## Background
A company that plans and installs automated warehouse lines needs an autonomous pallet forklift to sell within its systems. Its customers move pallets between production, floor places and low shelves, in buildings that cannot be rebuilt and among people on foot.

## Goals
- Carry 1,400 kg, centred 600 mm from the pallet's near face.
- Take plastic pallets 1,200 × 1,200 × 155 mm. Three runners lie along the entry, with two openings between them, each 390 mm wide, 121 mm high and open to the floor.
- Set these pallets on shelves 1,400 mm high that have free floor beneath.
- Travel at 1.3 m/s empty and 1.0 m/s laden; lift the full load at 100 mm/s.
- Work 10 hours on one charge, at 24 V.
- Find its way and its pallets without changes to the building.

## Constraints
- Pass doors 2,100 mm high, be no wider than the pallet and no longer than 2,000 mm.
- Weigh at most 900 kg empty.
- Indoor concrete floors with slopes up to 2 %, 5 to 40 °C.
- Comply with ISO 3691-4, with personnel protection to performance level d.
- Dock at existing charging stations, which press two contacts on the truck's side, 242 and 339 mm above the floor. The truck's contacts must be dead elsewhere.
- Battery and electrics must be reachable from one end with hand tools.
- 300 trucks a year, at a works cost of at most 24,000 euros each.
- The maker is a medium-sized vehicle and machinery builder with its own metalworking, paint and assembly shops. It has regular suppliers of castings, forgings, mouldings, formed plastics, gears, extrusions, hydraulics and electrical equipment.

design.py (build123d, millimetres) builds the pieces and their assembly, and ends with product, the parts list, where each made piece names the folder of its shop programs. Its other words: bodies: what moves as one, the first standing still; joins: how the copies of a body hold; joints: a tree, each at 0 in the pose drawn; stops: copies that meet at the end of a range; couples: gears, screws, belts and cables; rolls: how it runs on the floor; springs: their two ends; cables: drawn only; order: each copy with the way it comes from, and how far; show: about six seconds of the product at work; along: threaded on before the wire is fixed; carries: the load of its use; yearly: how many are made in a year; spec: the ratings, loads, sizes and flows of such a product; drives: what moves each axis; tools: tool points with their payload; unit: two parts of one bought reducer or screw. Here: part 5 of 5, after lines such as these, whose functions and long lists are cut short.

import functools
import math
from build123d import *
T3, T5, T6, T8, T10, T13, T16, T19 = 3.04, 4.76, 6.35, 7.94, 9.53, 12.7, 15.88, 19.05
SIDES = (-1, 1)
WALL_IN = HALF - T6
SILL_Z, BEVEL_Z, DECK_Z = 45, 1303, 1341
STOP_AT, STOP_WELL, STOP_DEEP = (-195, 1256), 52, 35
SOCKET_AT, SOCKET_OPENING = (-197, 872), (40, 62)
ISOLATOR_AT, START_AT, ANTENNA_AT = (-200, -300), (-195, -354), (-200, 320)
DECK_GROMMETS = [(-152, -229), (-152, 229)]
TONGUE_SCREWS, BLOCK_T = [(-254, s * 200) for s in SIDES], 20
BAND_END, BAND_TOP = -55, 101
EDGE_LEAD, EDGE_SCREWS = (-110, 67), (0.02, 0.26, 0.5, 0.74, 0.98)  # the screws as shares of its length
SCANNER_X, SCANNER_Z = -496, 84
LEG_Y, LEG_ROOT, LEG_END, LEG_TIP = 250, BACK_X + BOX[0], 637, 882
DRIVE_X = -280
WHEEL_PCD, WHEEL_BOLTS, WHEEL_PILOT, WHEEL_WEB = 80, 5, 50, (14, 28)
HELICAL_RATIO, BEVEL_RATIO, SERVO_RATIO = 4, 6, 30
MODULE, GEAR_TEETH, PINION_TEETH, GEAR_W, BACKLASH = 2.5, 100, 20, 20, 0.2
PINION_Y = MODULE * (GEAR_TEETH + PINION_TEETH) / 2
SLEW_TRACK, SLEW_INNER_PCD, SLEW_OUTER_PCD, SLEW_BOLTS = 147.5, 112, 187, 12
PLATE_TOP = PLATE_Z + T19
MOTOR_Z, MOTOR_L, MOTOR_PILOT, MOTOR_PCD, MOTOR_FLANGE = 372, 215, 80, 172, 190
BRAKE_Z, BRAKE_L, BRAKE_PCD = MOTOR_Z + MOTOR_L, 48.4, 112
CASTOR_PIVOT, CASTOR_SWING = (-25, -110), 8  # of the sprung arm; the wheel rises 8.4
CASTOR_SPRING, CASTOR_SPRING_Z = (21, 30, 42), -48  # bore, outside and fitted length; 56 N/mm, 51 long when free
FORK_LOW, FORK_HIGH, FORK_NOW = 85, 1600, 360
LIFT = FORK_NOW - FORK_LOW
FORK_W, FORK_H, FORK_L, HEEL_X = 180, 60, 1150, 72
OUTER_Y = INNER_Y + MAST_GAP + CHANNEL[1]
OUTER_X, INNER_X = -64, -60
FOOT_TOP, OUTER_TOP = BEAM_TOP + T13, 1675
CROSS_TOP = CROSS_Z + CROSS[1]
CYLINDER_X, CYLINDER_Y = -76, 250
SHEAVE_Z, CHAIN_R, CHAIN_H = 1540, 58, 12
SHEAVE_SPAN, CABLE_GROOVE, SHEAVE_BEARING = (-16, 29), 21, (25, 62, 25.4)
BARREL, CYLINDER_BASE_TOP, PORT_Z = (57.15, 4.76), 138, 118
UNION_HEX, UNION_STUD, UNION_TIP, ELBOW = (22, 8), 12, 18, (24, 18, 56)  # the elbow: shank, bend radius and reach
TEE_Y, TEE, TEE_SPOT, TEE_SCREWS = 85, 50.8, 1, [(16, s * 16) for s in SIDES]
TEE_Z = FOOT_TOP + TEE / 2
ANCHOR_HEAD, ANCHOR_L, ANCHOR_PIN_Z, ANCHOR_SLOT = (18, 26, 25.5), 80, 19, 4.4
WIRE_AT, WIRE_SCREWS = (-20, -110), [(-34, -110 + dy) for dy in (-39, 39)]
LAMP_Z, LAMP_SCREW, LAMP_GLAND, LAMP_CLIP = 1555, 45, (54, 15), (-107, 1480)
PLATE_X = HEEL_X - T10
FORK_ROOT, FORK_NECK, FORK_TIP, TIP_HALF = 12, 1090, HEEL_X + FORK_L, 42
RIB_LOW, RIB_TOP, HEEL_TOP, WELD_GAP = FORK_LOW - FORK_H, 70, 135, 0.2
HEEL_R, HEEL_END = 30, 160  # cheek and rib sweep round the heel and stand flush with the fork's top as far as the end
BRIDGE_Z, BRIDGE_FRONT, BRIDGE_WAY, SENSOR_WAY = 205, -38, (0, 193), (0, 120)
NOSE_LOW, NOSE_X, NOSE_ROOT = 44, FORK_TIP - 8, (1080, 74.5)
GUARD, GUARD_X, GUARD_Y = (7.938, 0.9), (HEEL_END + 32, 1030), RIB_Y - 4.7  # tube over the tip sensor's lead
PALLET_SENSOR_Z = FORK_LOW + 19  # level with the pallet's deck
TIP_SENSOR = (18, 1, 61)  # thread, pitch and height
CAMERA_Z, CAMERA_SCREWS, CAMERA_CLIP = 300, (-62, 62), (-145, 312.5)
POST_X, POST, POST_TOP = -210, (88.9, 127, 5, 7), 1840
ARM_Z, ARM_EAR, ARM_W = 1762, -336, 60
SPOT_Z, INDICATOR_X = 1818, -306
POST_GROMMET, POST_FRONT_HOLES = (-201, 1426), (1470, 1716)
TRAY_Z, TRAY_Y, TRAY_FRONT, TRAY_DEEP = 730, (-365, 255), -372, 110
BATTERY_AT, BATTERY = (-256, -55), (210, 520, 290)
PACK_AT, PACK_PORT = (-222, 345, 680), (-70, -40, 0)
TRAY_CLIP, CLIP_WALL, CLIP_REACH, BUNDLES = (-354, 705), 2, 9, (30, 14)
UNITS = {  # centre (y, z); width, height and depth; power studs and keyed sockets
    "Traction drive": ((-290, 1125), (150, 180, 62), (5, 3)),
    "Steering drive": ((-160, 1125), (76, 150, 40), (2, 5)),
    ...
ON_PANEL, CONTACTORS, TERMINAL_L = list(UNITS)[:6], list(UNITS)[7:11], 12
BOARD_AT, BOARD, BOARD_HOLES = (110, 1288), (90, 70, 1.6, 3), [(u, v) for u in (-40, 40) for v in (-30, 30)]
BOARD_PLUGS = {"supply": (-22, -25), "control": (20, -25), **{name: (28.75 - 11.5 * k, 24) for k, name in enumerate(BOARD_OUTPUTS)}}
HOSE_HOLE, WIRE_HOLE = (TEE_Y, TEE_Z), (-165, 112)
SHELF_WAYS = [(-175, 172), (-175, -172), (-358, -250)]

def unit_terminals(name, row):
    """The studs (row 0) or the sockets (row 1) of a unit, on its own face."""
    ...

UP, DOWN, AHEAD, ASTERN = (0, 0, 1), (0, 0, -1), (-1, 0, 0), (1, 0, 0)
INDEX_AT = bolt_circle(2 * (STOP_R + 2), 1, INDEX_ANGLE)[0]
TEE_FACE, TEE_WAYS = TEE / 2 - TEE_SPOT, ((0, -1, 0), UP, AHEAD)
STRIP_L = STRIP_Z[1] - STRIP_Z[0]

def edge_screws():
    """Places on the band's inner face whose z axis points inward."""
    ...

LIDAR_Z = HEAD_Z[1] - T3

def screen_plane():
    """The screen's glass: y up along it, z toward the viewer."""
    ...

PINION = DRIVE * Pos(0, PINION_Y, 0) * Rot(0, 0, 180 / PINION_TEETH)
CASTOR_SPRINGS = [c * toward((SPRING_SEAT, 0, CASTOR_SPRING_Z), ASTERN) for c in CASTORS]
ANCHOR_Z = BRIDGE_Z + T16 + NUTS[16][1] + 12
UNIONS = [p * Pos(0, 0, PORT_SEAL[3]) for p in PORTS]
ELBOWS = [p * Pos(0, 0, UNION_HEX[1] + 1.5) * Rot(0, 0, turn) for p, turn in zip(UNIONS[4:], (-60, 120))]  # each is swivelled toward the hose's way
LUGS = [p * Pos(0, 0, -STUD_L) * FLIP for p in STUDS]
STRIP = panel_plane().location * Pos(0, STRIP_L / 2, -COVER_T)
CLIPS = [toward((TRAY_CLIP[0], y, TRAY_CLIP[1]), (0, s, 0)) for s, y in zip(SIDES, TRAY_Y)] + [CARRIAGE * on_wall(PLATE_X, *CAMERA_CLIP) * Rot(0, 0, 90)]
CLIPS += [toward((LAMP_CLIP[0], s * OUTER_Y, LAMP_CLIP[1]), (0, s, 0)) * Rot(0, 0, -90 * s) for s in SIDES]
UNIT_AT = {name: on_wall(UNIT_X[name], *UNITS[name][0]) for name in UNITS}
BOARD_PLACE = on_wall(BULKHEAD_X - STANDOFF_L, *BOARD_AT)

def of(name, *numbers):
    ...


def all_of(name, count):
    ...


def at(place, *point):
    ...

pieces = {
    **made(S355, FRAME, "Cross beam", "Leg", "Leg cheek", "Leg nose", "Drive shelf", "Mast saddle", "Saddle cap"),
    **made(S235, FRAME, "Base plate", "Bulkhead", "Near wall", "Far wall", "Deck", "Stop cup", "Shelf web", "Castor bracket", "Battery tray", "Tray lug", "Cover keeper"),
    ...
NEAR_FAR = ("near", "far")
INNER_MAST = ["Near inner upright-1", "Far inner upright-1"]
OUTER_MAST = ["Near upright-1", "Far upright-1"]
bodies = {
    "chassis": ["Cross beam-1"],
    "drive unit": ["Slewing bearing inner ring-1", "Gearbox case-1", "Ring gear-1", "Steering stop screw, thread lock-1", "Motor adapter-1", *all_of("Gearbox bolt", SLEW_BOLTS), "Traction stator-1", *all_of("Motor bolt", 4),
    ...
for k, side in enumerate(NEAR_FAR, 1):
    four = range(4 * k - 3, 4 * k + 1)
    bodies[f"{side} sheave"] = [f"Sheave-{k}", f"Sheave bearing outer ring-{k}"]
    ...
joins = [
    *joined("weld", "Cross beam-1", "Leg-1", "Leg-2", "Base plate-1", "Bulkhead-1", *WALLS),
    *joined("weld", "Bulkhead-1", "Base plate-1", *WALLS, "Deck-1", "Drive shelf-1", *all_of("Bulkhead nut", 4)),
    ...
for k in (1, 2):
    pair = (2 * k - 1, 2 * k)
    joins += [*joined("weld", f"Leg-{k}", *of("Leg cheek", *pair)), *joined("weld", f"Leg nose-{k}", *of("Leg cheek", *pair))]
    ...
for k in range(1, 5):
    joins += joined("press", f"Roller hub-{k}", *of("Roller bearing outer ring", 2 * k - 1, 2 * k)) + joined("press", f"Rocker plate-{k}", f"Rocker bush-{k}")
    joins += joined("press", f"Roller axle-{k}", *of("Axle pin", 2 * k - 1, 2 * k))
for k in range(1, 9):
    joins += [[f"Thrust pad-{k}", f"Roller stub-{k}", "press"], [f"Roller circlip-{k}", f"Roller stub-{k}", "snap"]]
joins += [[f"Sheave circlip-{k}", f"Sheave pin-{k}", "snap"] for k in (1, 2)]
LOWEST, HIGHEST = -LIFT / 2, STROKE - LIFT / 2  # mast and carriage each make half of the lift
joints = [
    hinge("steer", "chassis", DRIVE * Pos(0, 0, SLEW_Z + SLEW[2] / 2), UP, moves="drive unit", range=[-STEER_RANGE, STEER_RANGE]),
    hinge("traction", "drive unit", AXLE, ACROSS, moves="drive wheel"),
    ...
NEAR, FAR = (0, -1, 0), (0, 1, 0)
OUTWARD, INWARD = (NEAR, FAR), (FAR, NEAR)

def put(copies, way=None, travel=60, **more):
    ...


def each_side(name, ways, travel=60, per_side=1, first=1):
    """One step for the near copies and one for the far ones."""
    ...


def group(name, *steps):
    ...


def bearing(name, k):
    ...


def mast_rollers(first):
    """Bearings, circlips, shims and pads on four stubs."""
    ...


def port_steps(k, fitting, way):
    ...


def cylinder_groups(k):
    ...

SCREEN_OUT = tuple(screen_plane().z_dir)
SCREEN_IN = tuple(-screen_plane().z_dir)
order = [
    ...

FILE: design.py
    # drive and steering
    group("drive plate", put("Drive plate-1"), put([*all_of("Steering stop pin", 2), *all_of("Drive plate dowel", 2)], UP), put(bearing("Slewing bearing", 1), DOWN), put(all_of("Slewing bolt", SLEW_BOLTS), UP),
          put("Steering index switch-1", UP), put(all_of("Drive plate washer", 3), UP)),
    put("@drive plate", path=[[0, 0, -16], [-330, 0, 0]]), put(all_of("Drive plate bolt, thread lock", 3), UP),
    group("gearbox", put(["Gearbox case-1", "Gearbox input-1", "Gearbox bevel shaft-1", "Gearbox output-1"]), put(["Wheel hub-1", "Drive tyre-1"], NEAR, 90), put(all_of("Wheel bolt, thread lock", WHEEL_BOLTS), NEAR),
          put("Ring gear-1", UP, 80), put("Steering stop screw, thread lock-1", UP)),
    put("@gearbox", DOWN, 350), put("Motor adapter-1", UP), put(all_of("Gearbox bolt", SLEW_BOLTS), path=[[0, 0, 110], [-350, 0, 0]]),
    group("motor", put(["Traction stator-1", "Traction rotor-1"]), put(of("Key", 1, 2), ASTERN, 100), put(["Brake body-1", "Brake disc-1"], UP, 80), put(all_of("Brake screw", 3), UP, 70),
          put("Traction encoder-1", UP), put(all_of("Encoder screw, thread lock", 2), UP)),
    put("@motor", path=[[0, 0, 150], [-350, 0, 0]]), put(all_of("Motor bolt", 4), path=[[0, 0, 310], [-350, 0, 0]]),
    group("servo", put(["Steering gearbox-1", "Steering stator-1", "Steering rotor-1", "Steering output-1"]), put("Pinion key-1", tuple(Plane(PINION).x_dir), 80), put("Steering pinion-1", DOWN), put("Pinion washer-1", DOWN), put("Pinion screw, thread lock-1", DOWN)),
    put("@servo", path=[[0, 0, 120], [-250, 0, 0]]), put(all_of("Servo screw", 4), path=[[0, 0, 260], [-300, 0, 0]]),
    group("battery tray", put("Battery tray-1"), put(all_of("Tray lug", 2), DOWN), put(all_of("Tray nut", 4), DOWN)),
    put("@battery tray", AHEAD, 300), put(all_of("Tray bolt, thread lock", 4), AHEAD, 20),
    # power pack and electrics
    group("power pack", put(["Pump manifold-1", "Pump motor-1", "Oil tank-1"]), put("Pump plate-1", ASTERN), put(all_of("Pump bolt, thread lock", 2), ASTERN), *port_steps(6, "Hose union-2", AHEAD)),
    put("@power pack", AHEAD, 300), put(all_of("Pump plate screw, thread lock", 4), AHEAD), put(all_of("Shelf grommet", 3), UP, 30),
    put(all_of("Bulkhead grommet", 2), ASTERN, 30), put(all_of("Deck grommet", 2), UP, 30), put(all_of("Cylinder pad", 2), ASTERN),
    put("Electrical panel-1", AHEAD, 200), put(all_of("Panel screw", 4), AHEAD, 20),
    put([*all_of("Contactor", 4), *[f"{name}-1" for name in UNITS if name not in CONTACTORS]], AHEAD, 300), put(all_of("Unit screw", 2 * len(UNITS)), AHEAD, 20),
    put("Near harness clip-1", NEAR, 30), put("Far harness clip-1", FAR, 30), *each_side("Clip screw, thread lock", OUTWARD, 20),
    put(all_of("Board standoff", 4), AHEAD), put("Lamp driver board-1", AHEAD, 200), put(all_of("Board screw", 4), AHEAD),
    *each_side("Emergency stop button", OUTWARD), *each_side("Emergency stop contacts", INWARD, 20), put("Start button-1", UP), put("Start contacts-1", DOWN, 15),
    put("Isolator-1", path=[[0, 0, -32], [-200, 0, 0]]), put(all_of("Isolator screw", 2), UP), put("Isolator knob-1", UP), put("Antenna-1", UP),
    group("charging plate", put("Charging insulator-1"), put(all_of("Stud bush", 2), FAR), put(all_of("Charging bar", 2), NEAR), put(all_of("Bar screw", 4), NEAR),
          put(all_of("Charging stud", 2), FAR), put(all_of("Stud screw, thread lock", 2), NEAR)),
    put("@charging plate", NEAR), put(all_of("Insulator washer", 2), NEAR), put(all_of("Insulator bolt", 2), NEAR), *[put(all_of(name, 2), FAR, 30) for name in ("Charging lug", "Lug washer", "Lug bolt")],
    put("Socket bracket-1", AHEAD, 200), put(all_of("Socket bracket screw, thread lock", 2), AHEAD), put("Charging socket-1", AHEAD, 150), put(all_of("Socket screw", 2), AHEAD),
    # carriage, masts and cylinders
    group("carriage", put("Carriage plate-1"), put("Carriage rim-1", UP, 500), put(all_of("Carriage cheek", 2), DOWN, 520), put(all_of("Fork rib", 2), DOWN, 220), put("Chain bridge-1", AHEAD, 200), put(all_of("Lead guard", 2), UP),
          put(all_of("Fork", 2), ASTERN, 1000), put(all_of("Fork nose", 2), DOWN), put(all_of("Heel web", 2), AHEAD, 150), *each_side("Roller stub", OUTWARD, 30, 2, 5), *mast_rollers(5),
          put("Pallet camera-1", AHEAD, 200), put(all_of("Camera screw", 2), AHEAD), put(all_of("Fork tip sensor", 2), ASTERN), put(all_of("Pallet sensor", 2), AHEAD),
          put("Carriage cable clip-1", AHEAD), put("Clip screw, thread lock-3", AHEAD), put("Draw wire end-1", DOWN), put(all_of("Bridge grommet", 4), UP, 30),
          put(of("Anchor nut", 5, 6), UP), put(of("Chain anchor", 3, 4), UP, 100), put(of("Anchor nut", 7, 8), DOWN), put(of("Anchor split pin", 3, 4), AHEAD, 30)),
    group("inner mast", put("Mast head-1"), put(all_of("Sheave flange", 2), DOWN), put(all_of("Sheave cheek", 4), DOWN), put(all_of("Plunger seat", 2), DOWN), put(INNER_MAST, DOWN), put("Mast tie-1", AHEAD),
          *each_side("Roller stub", OUTWARD, 30, 2), *mast_rollers(1), put("@carriage", DOWN, 700)),
    *cylinder_groups(1), *cylinder_groups(2),
    group("tee", put("Tee block-1"), *[step for k, (fitting, way) in enumerate(zip(("Line union-1", "Line union-2", "Hose union-1"), TEE_WAYS), 3) for step in port_steps(k, fitting, way)]),
    *[group(f"sheave {k}", put(f"Sheave-{k}"), put(bearing("Sheave bearing", k), OUTWARD[k - 1]), put(f"Sheave spacer-{2 * k - 1}", OUTWARD[k - 1]), put(f"Sheave spacer-{2 * k}", INWARD[k - 1])) for k in (1, 2)],
    group("mast", put("Mast foot-1"), put(OUTER_MAST, UP), put("Cross member-1", AHEAD), put(all_of("Mast rib", 2), ASTERN), *each_side("Trunnion", OUTWARD),
          put("@cylinder 1", ASTERN, 150), put("@cylinder 2", ASTERN, 150), put(all_of("Cylinder bolt, thread lock", 4), UP), put("@tee", UP), put(all_of("Tee screw", 2), UP, 70),
          put("Height encoder-1", UP), put(all_of("Height encoder screw", 2), UP),
          put("@inner mast", UP, 1700), put(of("Plunger screw, thread lock", 3, 4), UP, 220), put("@sheave 1", ASTERN, 150), put("@sheave 2", ASTERN, 150), *each_side("Sheave pin", INWARD, 90), *each_side("Sheave circlip", OUTWARD, 20),
          put("Cable bush-1", DOWN), put(of("Chain anchor", 1, 2), path=[[0, 0, 82], [-100, 0, 0]]), put(of("Anchor nut", 1, 2), DOWN), put(of("Anchor nut", 3, 4), DOWN), put(of("Anchor split pin", 1, 2), AHEAD, 30)),
    put("@mast", path=[[0, 0, 30], [1000, 0, 0]]), put(all_of("Foot bolt", 6), UP, 30), *each_side("Saddle cap", (UP, UP)), put(all_of("Saddle bolt", 4), UP, 80),
    put(all_of("Cylinder strap", 2), ASTERN, 150), put(all_of("Strap screw, thread lock", 4), ASTERN), put("Hose elbow-1", path=[[-34, 0, 0], [0, 65, 0], [-330, 0, 0]]), put("Hose elbow-2", AHEAD),
    *[put([f"Mast lamp-{k}", f"Mast lamp lens-{k}"], OUTWARD[k - 1]) for k in (1, 2)], *each_side("Mast lamp screw", OUTWARD, 70, 2),
    *each_side("Lamp cable clip", OUTWARD, 30), *each_side("Clip screw, thread lock", OUTWARD, 30, 1, 4),
    # post
    group("screen", put("Screen bracket-1"), put(["Screen-1", "Screen glass-1"], SCREEN_OUT), put(all_of("Screen screw, nylon patch", 4), SCREEN_IN)),
    group("head", put("Sensor head-1"), put("Navigation lidar-1", DOWN, 200), put(all_of("Lidar screw, thread lock", 4), UP), put("Lidar cap-1", UP), put("Lidar cap screw-1", UP)),
    group("lamps", put("Lamp arm-1"), put("Indicator-1", DOWN), put("Indicator nut-1", UP, 90), put(["Spot lamp-1", "Spot lamp lens-1"], AHEAD), put("Spot lamp screw, thread lock-1", ASTERN, 20)),
    group("post", put("Post foot-1"), put("Post-1", UP), put("Head carrier-1", UP), *each_side("Head nut", INWARD, 20, 2), *each_side("Post grommet", OUTWARD, 30), put(of("Post grommet", 3, 4), AHEAD, 30)),
    put("@post", AHEAD, 200), put(all_of("Post bolt", 4), UP, 30), put("@lamps", AHEAD, 100), put(all_of("Arm screw, thread lock", 2), AHEAD, 15),
    put("@screen", AHEAD, 150), *each_side("Screen bracket screw, thread lock", OUTWARD, 30, 2), put("@head", UP, 150), *each_side("Head washer", OUTWARD, 30, 2), *each_side("Head bolt, thread lock", OUTWARD, 30, 2),
    # battery and covers
    put("Battery-1", AHEAD, 300), put(all_of("Battery bolt, thread lock", 4), UP, 20),
    group("light strip", put("Light bar-1"), put("Diffuser-1", AHEAD)),
    *[group(f"tongue {k}", put(f"Cover tongue-{k}"), put(f"Tongue insert-{k}", UP)) for k in (1, 2)],
    group("cover", put("Cover-1"), put("@light strip", ASTERN, 250), put("@tongue 1", ASTERN, 100), put("@tongue 2", ASTERN, 100),
          *each_side("Cover peg", INWARD), *each_side("Cover side tongue", INWARD, 60, 3)),
    group("scanner", put("Scanner pedestal-1"), put("Safety scanner-1", UP), put(all_of("Scanner screw, thread lock", 4), DOWN)),
    put("@scanner", AHEAD, 150), put(all_of("Pedestal screw, thread lock", 2), UP), put(all_of("Bumper cover standoff", 2), UP),
    group("bumper", put("Bumper band-1"), put(all_of("Bumper corner", 2), UP), put("Safety edge-1", AHEAD, 300),
          *[put(f"Edge screw, nylon patch-{k}", tuple(Plane(p).z_dir), 30) for k, p in enumerate(edge_screws(), 1)]),
    put("@bumper", AHEAD, 550), *each_side("Bumper washer", OUTWARD, 30, 2), *each_side("Bumper bolt, thread lock", OUTWARD, 30, 2), *each_side("Bumper screw, thread lock", OUTWARD),
    put("@cover", turn={"at": [TONGUE_SCREWS[0][0] + 8, 0, BAND_TOP], "axis": list(NEAR), "angle": 1.5}, path=[[0, 0, 100], [-400, 0, 0]]), put(all_of("Cover screw", 2), UP),
    put("Bumper cover-1", path=[[0, 0, 100], [-300, 0, 0]]), put(all_of("Bumper cover washer", 2), UP), put(all_of("Bumper cover screw", 2), UP),
    put("Pallet-1", ASTERN, 1250), put(["Large carton-1", *all_of("Small carton", 2)], UP),
]


# ---------------------------------------------------------------- chains, hoses and cables

BEND = 4.2  # cable diameters
TRUNK, HOSE, PIPE = (15, 48), (13, 100), (8, 25)  # diameter and bend radius of the 70 mm2 cable, the hose and the pipes


def cable(d, finish, *points):
    """Runs straight from corner to corner and rounds each. A point lies on the chassis unless a body's name stands first; one with a heading behind it is passed that way."""
    d, radius = d if isinstance(d, tuple) else (d, BEND * d)
    points = [p if isinstance(p[0], str) else ("chassis", *p) for p in points]
    spots = [Vector(p[1:4]) for p in points]
    legs = [(b - a).normalized() for a, b in zip(spots, spots[1:])]
    through = []
    for point, spot, a, b in zip(points, spots, legs[:1] + legs, legs + legs[-1:]):
        reach = radius * math.tan(math.radians(a.get_angle(b)) / 2)
        through += [(point[0], spot, Vector(point[4:] or a))] if point[4:] or reach < 0.5 else [(point[0], spot - a * reach, a), (point[0], spot + b * reach, b)]
    return {"d": d, "finish": finish, "through": [[body, [round(v, 1) for v in p], [round(v, 3) for v in way]] for body, p, way in through]}


def over_sheave(y):
    """Up the front of a sheave and down its back."""
    turns = [math.radians(45 * k) for k in range(5)]
    return [("inner mast", CYLINDER_X - CHAIN_R * math.cos(a), y, SHEAVE_Z + LIFT / 2 + CHAIN_R * math.sin(a), math.sin(a), 0, math.cos(a)) for a in turns]


def stud(name, k, row=0):
    return tuple(at(UNIT_AT[name] * Pos(unit_terminals(name, row)[k]), 0, 0, TERMINAL_L))


def socket(name, k):
    return stud(name, k, 1)


def board_plug(name):
    return tuple(at(BOARD_PLACE, *BOARD_PLUGS[name], BOARD[2] + 7))


def into(end, x, z=None):
    """From a lane at x, z into a terminal that faces the front."""
    return [(x, end[1], z)] * bool(z) + [(x, *end[1:]), end]


def link(d, finish, start, end, x, z=None):
    """Between two terminals, along a lane in front of the panel."""
    return cable(d, finish, start, (x, start[1], z or start[2]), (x, end[1], z or end[2]), end)


def lane(side, dx=0, dy=0):
    """A place in the harness clip on that side of the battery tray."""
    x, y, _ = at(CLIPS[side], -BUNDLES[side] / 2 - CLIP_REACH, 0, BUNDLES[side] / 2 + CLIP_WALL)
    return x + dx, y + dy


def riser(spot, low, end, x=-300):
    """Up beside the battery, which stays free to slide out, then across above it to a terminal."""
    return [(*spot, low), (*spot, RISER_TOP), *into(end, x, RISER_TOP)]


def steered(d, finish, start, z, spot, end):
    """From the turning drive unit to its axis, round a free loop, and through the clip to the panel."""
    y = -175 - start[1]
    return cable(d, finish, ("drive unit", *start), ("drive unit", *start[:2], z), ("drive unit", max(DRIVE_X - 10, start[0] + 25), start[1], z, *ASTERN), (DRIVE_X - 10, y, z, *AHEAD), (RISER_X, y, z), (*spot, z - 65), (*spot, end[2]), *into(end, -290))


def down_post(x, y, top, end, lane):
    return [(x, y, top), (x, y, 1275), *into(end, lane, 1245)]


def hose_end(k, run=0):
    """A place on the axis of a hose elbow's ferrule, that far beyond its end."""
    return tuple(at(ELBOWS[k], ELBOW[2] + run, 0, ELBOW[0] + ELBOW[1]))


def on_carriage(s, *points):
    return [("carriage", x, s * y, z + LIFT) for x, y, z in points]


RISER_X, RISER_TOP = -392, 1040
RED, BLUE, ORANGE, GREY, SHEATH = "red rubber", "blue rubber", "orange rubber", "grey rubber", "black rubber"
TRACTION, STEERING, COMPUTER, SAFETY, CONVERTER, PUMP, FUSE, FIRST, SECOND, CHARGE, CHARGE_2, PRECHARGE, DISTRIBUTOR, SOUNDER, BRANCH = UNITS
BATTERY_MINUS, BATTERY_PLUS = [(BATTERY_AT[0] + x, BATTERY_AT[1] - BATTERY[1] / 2 - 18, TRAY_Z + 240) for x in (-25, 15)]
ISOLATOR_IN, ISOLATOR_OUT = [(ISOLATOR_AT[0] - 5, ISOLATOR_AT[1] + 16 * s, 1268) for s in SIDES]
PIPE_ENDS = [tuple(at(p, 0, 0, UNION_HEX[1] + 17)) for p in UNIONS[:4]]
BAR_MINUS, BAR_PLUS = [tuple(at(p, -36, 0, 5)) for p in LUGS]
SOCKET_MINUS, SOCKET_PILOT, SOCKET_PLUS = [(-196, -401.5, SOCKET_AT[1] + dz) for dz in (-9, 0, 9)]
SHEAVE_Y, GUARD_Z = CABLE_GROOVE - CYLINDER_Y, RIB_TOP + GUARD[0] / 2
SCANNER_WAY, EDGE_WAY = [(SHELF_WAYS[2][0] + 3 * s, SHELF_WAYS[2][1] + 3 * s) for s in SIDES]

# Power rail, 330 A at the peak, on 70 mm2: 24 V battery, 355 A fuse, 400 A isolator, two 400 A contactors in series, distributor. The first contactor closes first and charges the drives through 15 ohm across the second.
#   From the distributor: traction drive (150 A peak, 200 A fuse, 35 mm2), pump controller (130 A, 160 A fuse, 35 mm2), steering drive (50 A peak, 40 A fuse, 6 mm2).
# Control rail, 24 V 10 A from the converter (15 A fuse), ahead of the contactors: computer, lamp board (1.2 A), safety controller and through it the drives' logic, the brake and the coils.
# Charging: the socket goes straight to the battery (50 A fuse, 10 mm2), so it also wakes a flat or isolated truck; its pilot contact bars travel and keeps the charge contactors open.
#   The bars have their own way (two charge contactors in series, 125 A fuse, 100 A on 25 mm2) and are dead unless the truck stands at its station.
# Traction drive: motor (3 x 16 mm2), motor encoder. Steering drive: servo, its encoder, index switch. Pump controller: pump motor, lowering valve.
# Computer: lidar, screen, pallet camera with the tip and pallet sensors, height encoder, antenna, CAN to the drives and the battery. Lamp board: five lamps and the sounder.
# Safety controller, in: both stop buttons, start button, scanner, bumper edge, socket pilot, the motor encoder's second output and the contactors' mirror contacts (in their coil cables).
#   Out: safe torque off to traction and steering drive, pump and valve enable, brake coil, two main contactor coils and, on one output, both charge contactor coils, whose mirror contacts are in series. It holds forks-first travel to 0.3 m/s and switches the scanner's fields by speed.
#   The scanner stops the truck by torque off and brake; a stop button or the edge also opens both main contactors, and a welded one bars the restart.
cables = [
    *[cable(CHAIN_H - 0.5, "blackened steel", (CYLINDER_X - CHAIN_R, y, CROSS_TOP + ANCHOR_HEAD[2]), *over_sheave(y), ("carriage", CYLINDER_X + CHAIN_R, y, ANCHOR_Z + LIFT + ANCHOR_HEAD[2]))
      for y in (s * CYLINDER_Y + dy for s in SIDES for dy in (-6, 6))],
    # a hose DN6 for 225 bar, two steel pipes 8 x 1.5 whose bends let them spring into their unions, and the draw wire
    cable(HOSE, SHEATH, hose_end(1), hose_end(1, 100), (-225, 232, 485), (*SHELF_WAYS[0], 425), (*SHELF_WAYS[0], 290), hose_end(0, 40), hose_end(0)),
    cable(PIPE, "zinc steel", PIPE_ENDS[2], *[(CYLINDER_X, y, z) for y, z in ((-10, TEE_Z), (-10, 185), (-150, 185), (-150, PORT_Z))], PIPE_ENDS[0]),
    cable(PIPE, "zinc steel", PIPE_ENDS[3], *[(CYLINDER_X, y, z) for y, z in ((TEE_Y, 208), (148, 208), (148, PORT_Z))], PIPE_ENDS[1]),
    cable(1, "stainless steel", (*WIRE_AT, FOOT_TOP + 70), ("carriage", *WIRE_AT, BRIDGE_Z + LIFT - 14)),
    # power rail
    cable(TRUNK, RED, BATTERY_PLUS, *into(socket(FUSE, 0), BATTERY_PLUS[0])),
    cable(TRUNK, RED, *into(stud(FUSE, 0), -302)[::-1], (-302, -376, 1100), *into(ISOLATOR_IN, -302)),
    cable(TRUNK, RED, *into(ISOLATOR_OUT, -324)[::-1], (-324, -397, 1130), *into(stud(FIRST, 0), -324)),
    link(TRUNK, RED, stud(FIRST, 1), stud(SECOND, 1), -272),
    cable(TRUNK, RED, *into(stud(SECOND, 0), -345)[::-1], (-345, -397, 1150), *into(socket(DISTRIBUTOR, 3), -345)),
    cable(TRUNK, BLUE, BATTERY_MINUS, (BATTERY_MINUS[0], -392, BATTERY_MINUS[2]), (BATTERY_MINUS[0], -392, 1190), *into(stud(DISTRIBUTOR, 6), BATTERY_MINUS[0])),
    link(3, RED, stud(SECOND, 0), stud(PRECHARGE, 1), -236),
    link(3, RED, stud(SECOND, 1), stud(PRECHARGE, 0), -242),
    link(10, RED, socket(DISTRIBUTOR, 2), stud(TRACTION, 3), -260),
    link(10, BLUE, stud(DISTRIBUTOR, 5), stud(TRACTION, 4), -260),
    link(10, RED, socket(DISTRIBUTOR, 0), stud(PUMP, 2), -335),
    link(10, BLUE, stud(DISTRIBUTOR, 0), stud(PUMP, 3), -335),
    link(5, RED, socket(DISTRIBUTOR, 1), stud(STEERING, 0), -252),
    link(5, BLUE, stud(DISTRIBUTOR, 2), stud(STEERING, 1), -222),
    cable(10, RED, *into(stud(PUMP, 0), -262)[::-1], (PACK_AT[0] - 18, PACK_AT[1], PACK_AT[2] + 253)),
    cable(10, BLUE, *into(stud(PUMP, 1), -262)[::-1], (PACK_AT[0] + 18, PACK_AT[1], PACK_AT[2] + 253)),
    cable(5, SHEATH, *into(socket(PUMP, 0), -325)[::-1], (-325, PACK_AT[1] + 36, 900), (-325, PACK_AT[1] + 36, PACK_AT[2] + 18)),
    # control rail
    cable(4, RED, *into(ISOLATOR_OUT, -232)[::-1], (-232, -240, 1238), *into(stud(BRANCH, 0), -232, 1238)),
    link(4, RED, socket(BRANCH, 0), stud(CONVERTER, 1), -310),
    link(4, BLUE, stud(DISTRIBUTOR, 1), stud(CONVERTER, 0), -316),
    link(5, SHEATH, socket(CONVERTER, 0), board_plug("supply"), -222),
    link(5, SHEATH, socket(CONVERTER, 1), stud(COMPUTER, 0), -290),
    link(5, SHEATH, socket(CONVERTER, 2), stud(SAFETY, 0), -250),
    # charging
    link(9, RED, BAR_PLUS, stud(CHARGE, 1), -340),
    link(9, RED, stud(CHARGE, 0), stud(CHARGE_2, 0), -264),
    cable(9, RED, *into(stud(CHARGE_2, 1), -296)[::-1], (-296, -440, 500), *into(stud(FUSE, 2), -296)),
    cable(9, BLUE, BAR_MINUS, (-360, -418, BAR_MINUS[2]), (-360, -418, 1120), *into(stud(DISTRIBUTOR, 4), -360)),
    cable(6, RED, SOCKET_PLUS, (-196, -365, SOCKET_PLUS[2]), (-240, -365, 900), *into(stud(FUSE, 1), -240)),
    cable(6, BLUE, SOCKET_MINUS, (-196, -356, SOCKET_MINUS[2]), (-262, -356, SOCKET_MINUS[2]), (-262, -356, 1032), (-310, -300, 1032), *into(stud(DISTRIBUTOR, 3), -310)),
    cable(3, GREY, SOCKET_PILOT, (-196, -356, SOCKET_PILOT[2]), (-256, -356, SOCKET_PILOT[2]), (-256, -356, 1028), (-296, 60, 1028), *into(socket(SAFETY, 5), -296)),
    # drive and steering
    *[steered(8, ORANGE, (DRIVE_X - 83, 14 * (k - 1), MOTOR_Z + 175), 690, lane(0, *spot), stud(TRACTION, k)) for k, spot in enumerate(((-7, 7), (-10, -2), (-4, -9)))],
    steered(4, SHEATH, (DRIVE_X - 53, -16, BRAKE_Z + BRAKE_L), 704, lane(0, 1, 11), stud(SAFETY, 4)),
    steered(4, GREY, (DRIVE_X - 15, 6, BRAKE_Z + BRAKE_L + 26), 704, lane(0, 1, 5), socket(TRACTION, 1)),
    steered(4, GREY, (DRIVE_X - 15, -6, BRAKE_Z + BRAKE_L + 26), 704, lane(0, -2), socket(SAFETY, 4)),
    cable(7, ORANGE, (DRIVE_X, PINION_Y + 43, PLATE_TOP + 195), (DRIVE_X, 230, PLATE_TOP + 195), *riser(lane(1, -3), 600, socket(STEERING, 0), -330)),
    cable(5, GREY, (DRIVE_X, PINION_Y, PLATE_TOP + 236), (DRIVE_X, PINION_Y, 620), *riser(lane(1, 4), 640, socket(STEERING, 1), -320)),
    cable(4, GREY, (DRIVE_X + INDEX_AT[0], INDEX_AT[1], PLATE_TOP + 4), (DRIVE_X + INDEX_AT[0], INDEX_AT[1], 400), *riser(lane(0, 7, 8), 500, socket(STEERING, 2), -310)),
    # stop circuit
    cable(5, GREY, (STOP_AT[0], 81 - WALL_IN, STOP_AT[1]), (STOP_AT[0], -352, STOP_AT[1]), (-245, -352, 1230), *into(socket(SAFETY, 7), -245, 1230)),
    cable(5, GREY, (STOP_AT[0], WALL_IN - 81, STOP_AT[1]), (STOP_AT[0], 352, STOP_AT[1]), (-255, 352, 1235), *into(socket(SAFETY, 0), -255, 1235)),
    cable(4, GREY, (*START_AT, DECK_Z - T6 - 43), (*START_AT, 1270), (-242, -340, 1245), *into(socket(SAFETY, 6), -242, 1245)),
    cable(6, GREY, (SCANNER_X + 38, -20, 92), (-432, -20, 88), (-432, -122, 80), (-405, SCANNER_WAY[1], 80), (*SCANNER_WAY, 100), (*SCANNER_WAY, 400), *riser(lane(0, 5, -9), 520, socket(SAFETY, 3))),
    cable(4, GREY, (-549.4, *EDGE_LEAD), (-425, *EDGE_LEAD), (-398, EDGE_WAY[1], EDGE_LEAD[1]), (*EDGE_WAY, 90), (*EDGE_WAY, 400), *riser(lane(0, 11, 2), 535, socket(SAFETY, 2))),
    link(4, GREY, stud(SAFETY, 1), socket(PUMP, 2), -262),
    link(5, GREY, stud(SAFETY, 2), socket(STEERING, 4), -280),
    link(5, GREY, stud(SAFETY, 3), socket(TRACTION, 2), -296),
    *[cable(5, GREY, *into(stud(SAFETY, k), x, 1046)[::-1], (x, -425, 1046), *into(socket(name, 0), x)) for k, name, x in ((5, FIRST, -310), (6, SECOND, -318), (7, CHARGE, -326))],
    link(5, GREY, socket(CHARGE, 0), socket(CHARGE_2, 0), -250),
    # buses
    link(5, GREY, socket(COMPUTER, 0), socket(SAFETY, 1), -272),
    link(5, GREY, socket(SAFETY, 1), socket(PUMP, 1), -280),
    link(5, GREY, socket(COMPUTER, 8), socket(STEERING, 3), -242),
    link(5, GREY, socket(STEERING, 3), socket(TRACTION, 0), -242),
    cable(5, GREY, (-275, -243, TRAY_Z + BATTERY[2]), *into(socket(TRACTION, 0), -275)),
    link(5, GREY, socket(COMPUTER, 1), board_plug("control"), -240),
    cable(3, SHEATH, (*ANTENNA_AT, DECK_Z - 14), (*ANTENNA_AT, 1260), (-270, 300, 1215), *into(socket(COMPUTER, 2), -270, 1215)),
    # mast and carriage
    cable(5, GREY, (WIRE_SCREWS[0][0], WIRE_AT[1] - 30, 102), (WIRE_SCREWS[0][0], WIRE_HOLE[0], 102), (-100, WIRE_HOLE[0], 102), (-120, *WIRE_HOLE), (SHELF_WAYS[1][0], *WIRE_HOLE), (*SHELF_WAYS[1], 420), *riser(lane(0, 3, -2), 550, socket(COMPUTER, 7))),
    cable(7, SHEATH, *into(socket(COMPUTER, 6), -262, 1254)[::-1], (-215, SHEAVE_Y + 2.2, 1254), (DECK_GROMMETS[0][0], SHEAVE_Y + 2.2, 1254), (DECK_GROMMETS[0][0], SHEAVE_Y + 2.2, 1375), (CYLINDER_X - CHAIN_R, SHEAVE_Y + 1, 1415), *over_sheave(SHEAVE_Y),
          *on_carriage(1, *[(x, y, CAMERA_Z) for x, y in ((CYLINDER_X + CHAIN_R, SHEAVE_Y), (57, -180), (57, -120), (38, -85), (38, -44))])),
    *[cable(4, SHEATH, *on_carriage(s, (38, 30, CAMERA_Z - 14), (38, 30, 245), (*BRIDGE_WAY, 245), (*BRIDGE_WAY, 150), (FORK_ROOT / 2, 185.5, RIB_TOP), (HEEL_END + 2, 186, GUARD_Z), (GUARD_X[0] - 8, GUARD_Y, GUARD_Z), (GUARD_X[1] + 10, GUARD_Y, GUARD_Z),
                                    (1065, 205, GUARD_Z), (1110, LEG_Y, TIP_SENSOR[2]), (NOSE_X - 50, LEG_Y, TIP_SENSOR[2]))) for s in SIDES],
    *[cable(4, SHEATH, *on_carriage(s, (38, 18, CAMERA_Z - 14), (38, 18, 255), (*SENSOR_WAY, 255), (*SENSOR_WAY, PALLET_SENSOR_Z), (PLATE_X - 38, SENSOR_WAY[1], PALLET_SENSOR_Z))) for s in SIDES],
    *[cable(4, SHEATH, *[(x, s * y, z) for x, y, z in ((OUTER_X, OUTER_Y + LAMP_GLAND[1], LAMP_Z - LAMP_GLAND[0]), (OUTER_X, OUTER_Y + LAMP_GLAND[1], LAMP_CLIP[1] - 11), (LAMP_CLIP[0] + 18, OUTER_Y + 4, LAMP_CLIP[1] - 11), (LAMP_CLIP[0] - 14, OUTER_Y + 4, LAMP_CLIP[1] - 11),
                                                       (-150, OUTER_Y + 4, 1480), (-166, 275, 1476), (-168, 262, 1410), (-152, 233.5, 1372), (-152, 233.5, 1315), (-190, 190, 1318))], *into(board_plug(f"{side} mast lamp"), -190)) for s, side in zip(SIDES, NEAR_FAR)],
    # post and cover
    cable(7, SHEATH, *down_post(POST_X + 8, 10, LIDAR_Z - 54, socket(COMPUTER, 3), -262)),
    *[cable(6, SHEATH, tuple(at(screen_plane().location, u, -105, -28)), tuple(at(screen_plane().location, u, -165, -28)), (-300, -u / 2, z), (-295, y, POST_FRONT_HOLES[0]), *down_post(POST_X - 12, y, POST_FRONT_HOLES[0], socket(COMPUTER, k), -275))
      for u, y, z, k in ((70, 3.3, 1420, 4), (98, -3.3, 1405, 5))],
    cable(4, SHEATH, (-374, 0, 1821), (-372, -6, 1858), (-322, -24, 1852), (-318, -40, 1770), (-305, -40, POST_FRONT_HOLES[1]), (-275, -2.3, POST_FRONT_HOLES[1]),
          (POST_X, -2.3, POST_FRONT_HOLES[1]), (POST_X, -2.3, 1256), *into(board_plug("spot lamp"), -185, 1256)),
    cable(4, SHEATH, (INDICATOR_X, 0, ARM_Z + 14), (INDICATOR_X, 0, 1800), (INDICATOR_X, 40, 1800), (INDICATOR_X, 40, POST_FRONT_HOLES[1]), (-275, 2.3, POST_FRONT_HOLES[1]),
          (POST_X, 2.3, POST_FRONT_HOLES[1]), (POST_X, 2.3, 1256), *into(board_plug("indicator"), -180, 1256)),
    # the light bar's lead hangs in a loop, so that the cover can be set down before it is unplugged
    cable(4, SHEATH, tuple(at(STRIP, 0, STRIP_L / 2 - 15, -9)), (-395, 0, 1178), (-395, 0, 820), (-395, 90, 820), (-380, 104, 1200), *into(board_plug("light bar"), -300)),
    link(4, SHEATH, socket(SOUNDER, 0), board_plug("sounder"), -212),
]

product = {
    "name": "Autonomous pallet forklift",
    "yearly": 300,
    "pieces": pieces,
    "bodies": bodies,
    "joins": joins,
    "joints": joints,
    "stops": [{"joint": f"{side} castor arm", "at": end, "between": [f"Castor arm-{k}", f"Castor fork-{k}"]} for k, side in enumerate(NEAR_FAR, 1) for end in (0, CASTOR_SWING)],
    "springs": [{"copy": f"Castor spring-{k}", "from": [f"{side} castor", at(p)], "to": [f"{side} castor arm", at(p, 0, 0, CASTOR_SPRING[2])]} for k, (side, p) in enumerate(zip(NEAR_FAR, CASTOR_SPRINGS), 1)],
    "couples": [
        {"follows": "forks", "drive": "lift", "ratio": 1, "cable": True},  # the two leaf chains
        {"follows": "bevel shaft", "drive": "traction", "ratio": BEVEL_RATIO, "between": ["Gearbox bevel shaft-1", "Gearbox output-1"], "unit": True},
        {"follows": "traction rotor", "drive": "bevel shaft", "ratio": -HELICAL_RATIO, "between": ["Gearbox input-1", "Gearbox bevel shaft-1"], "unit": True},
        {"follows": "steering pinion", "drive": "steer", "ratio": -GEAR_TEETH / PINION_TEETH, "between": ["Steering pinion-1", "Ring gear-1"]},
        {"follows": "steering rotor", "drive": "steering pinion", "ratio": SERVO_RATIO, "between": ["Steering rotor-1", "Steering output-1"], "unit": True},
    ],
    "drives": [
        {"joint": "steer", "by": ["Steering stator-1", "Steering rotor-1"], "rated": 150, "peak": 400, "speed": 60},
        {"joint": "traction", "by": ["Traction stator-1", "Traction rotor-1"], "rated": 165, "peak": 400, "speed": 750, "brake": True},
        # the mast rises at 85 mm/s empty and at 58 mm/s under the rated load; the forks go twice as fast
        {"joint": "lift", "by": ["Cylinder barrel-1", "Plunger-1"], "rated": 33000, "peak": 38700, "speed": 85, "brake": True},
    ],
    "tools": [{"on": "Fork-1", "at": [HEEL_X + HEEL_R + 600, 0, FORK_NOW], "payload_kg": 1400}],
    "rolls": {"along": list(AHEAD), "driven_by": "traction", "wheels": [["traction", "Drive tyre-1"], *[[f"load roller {k}", f"Roller tyre-{k}"] for k in range(1, 5)],
                                                                       *[[f"{side} castor wheel", f"Castor wheel-{k}"] for k, side in enumerate(NEAR_FAR, 1)]]},
    "carries": [{"on": ["Fork-1", "Fork-2"], "newtons": 13700}],
    "cables": cables,
    "order": order,
    "show": [
        {"move": {"traction": -300}, "seconds": 1.5},
        {"move": {"lift": HIGHEST}, "seconds": 2},
        {"move": {"steer": 60}, "seconds": 0.7},
        {"move": {"steer": -60}, "seconds": 0.9},
        {"move": {"steer": 0, "lift": 0}, "seconds": 1.6},
        {"move": {"traction": 0}, "seconds": 1.3},
    ],
    # 400 W is the mean over a shift with its waits; moving with the full load it draws about 670 W
    "spec": {"grams": 757000, "volts": 24, "watts": 400, "run_hours": 10,
             "loads": [{"in": barrel, "bar": 170} for barrel in all_of("Cylinder barrel", 2)]},
}
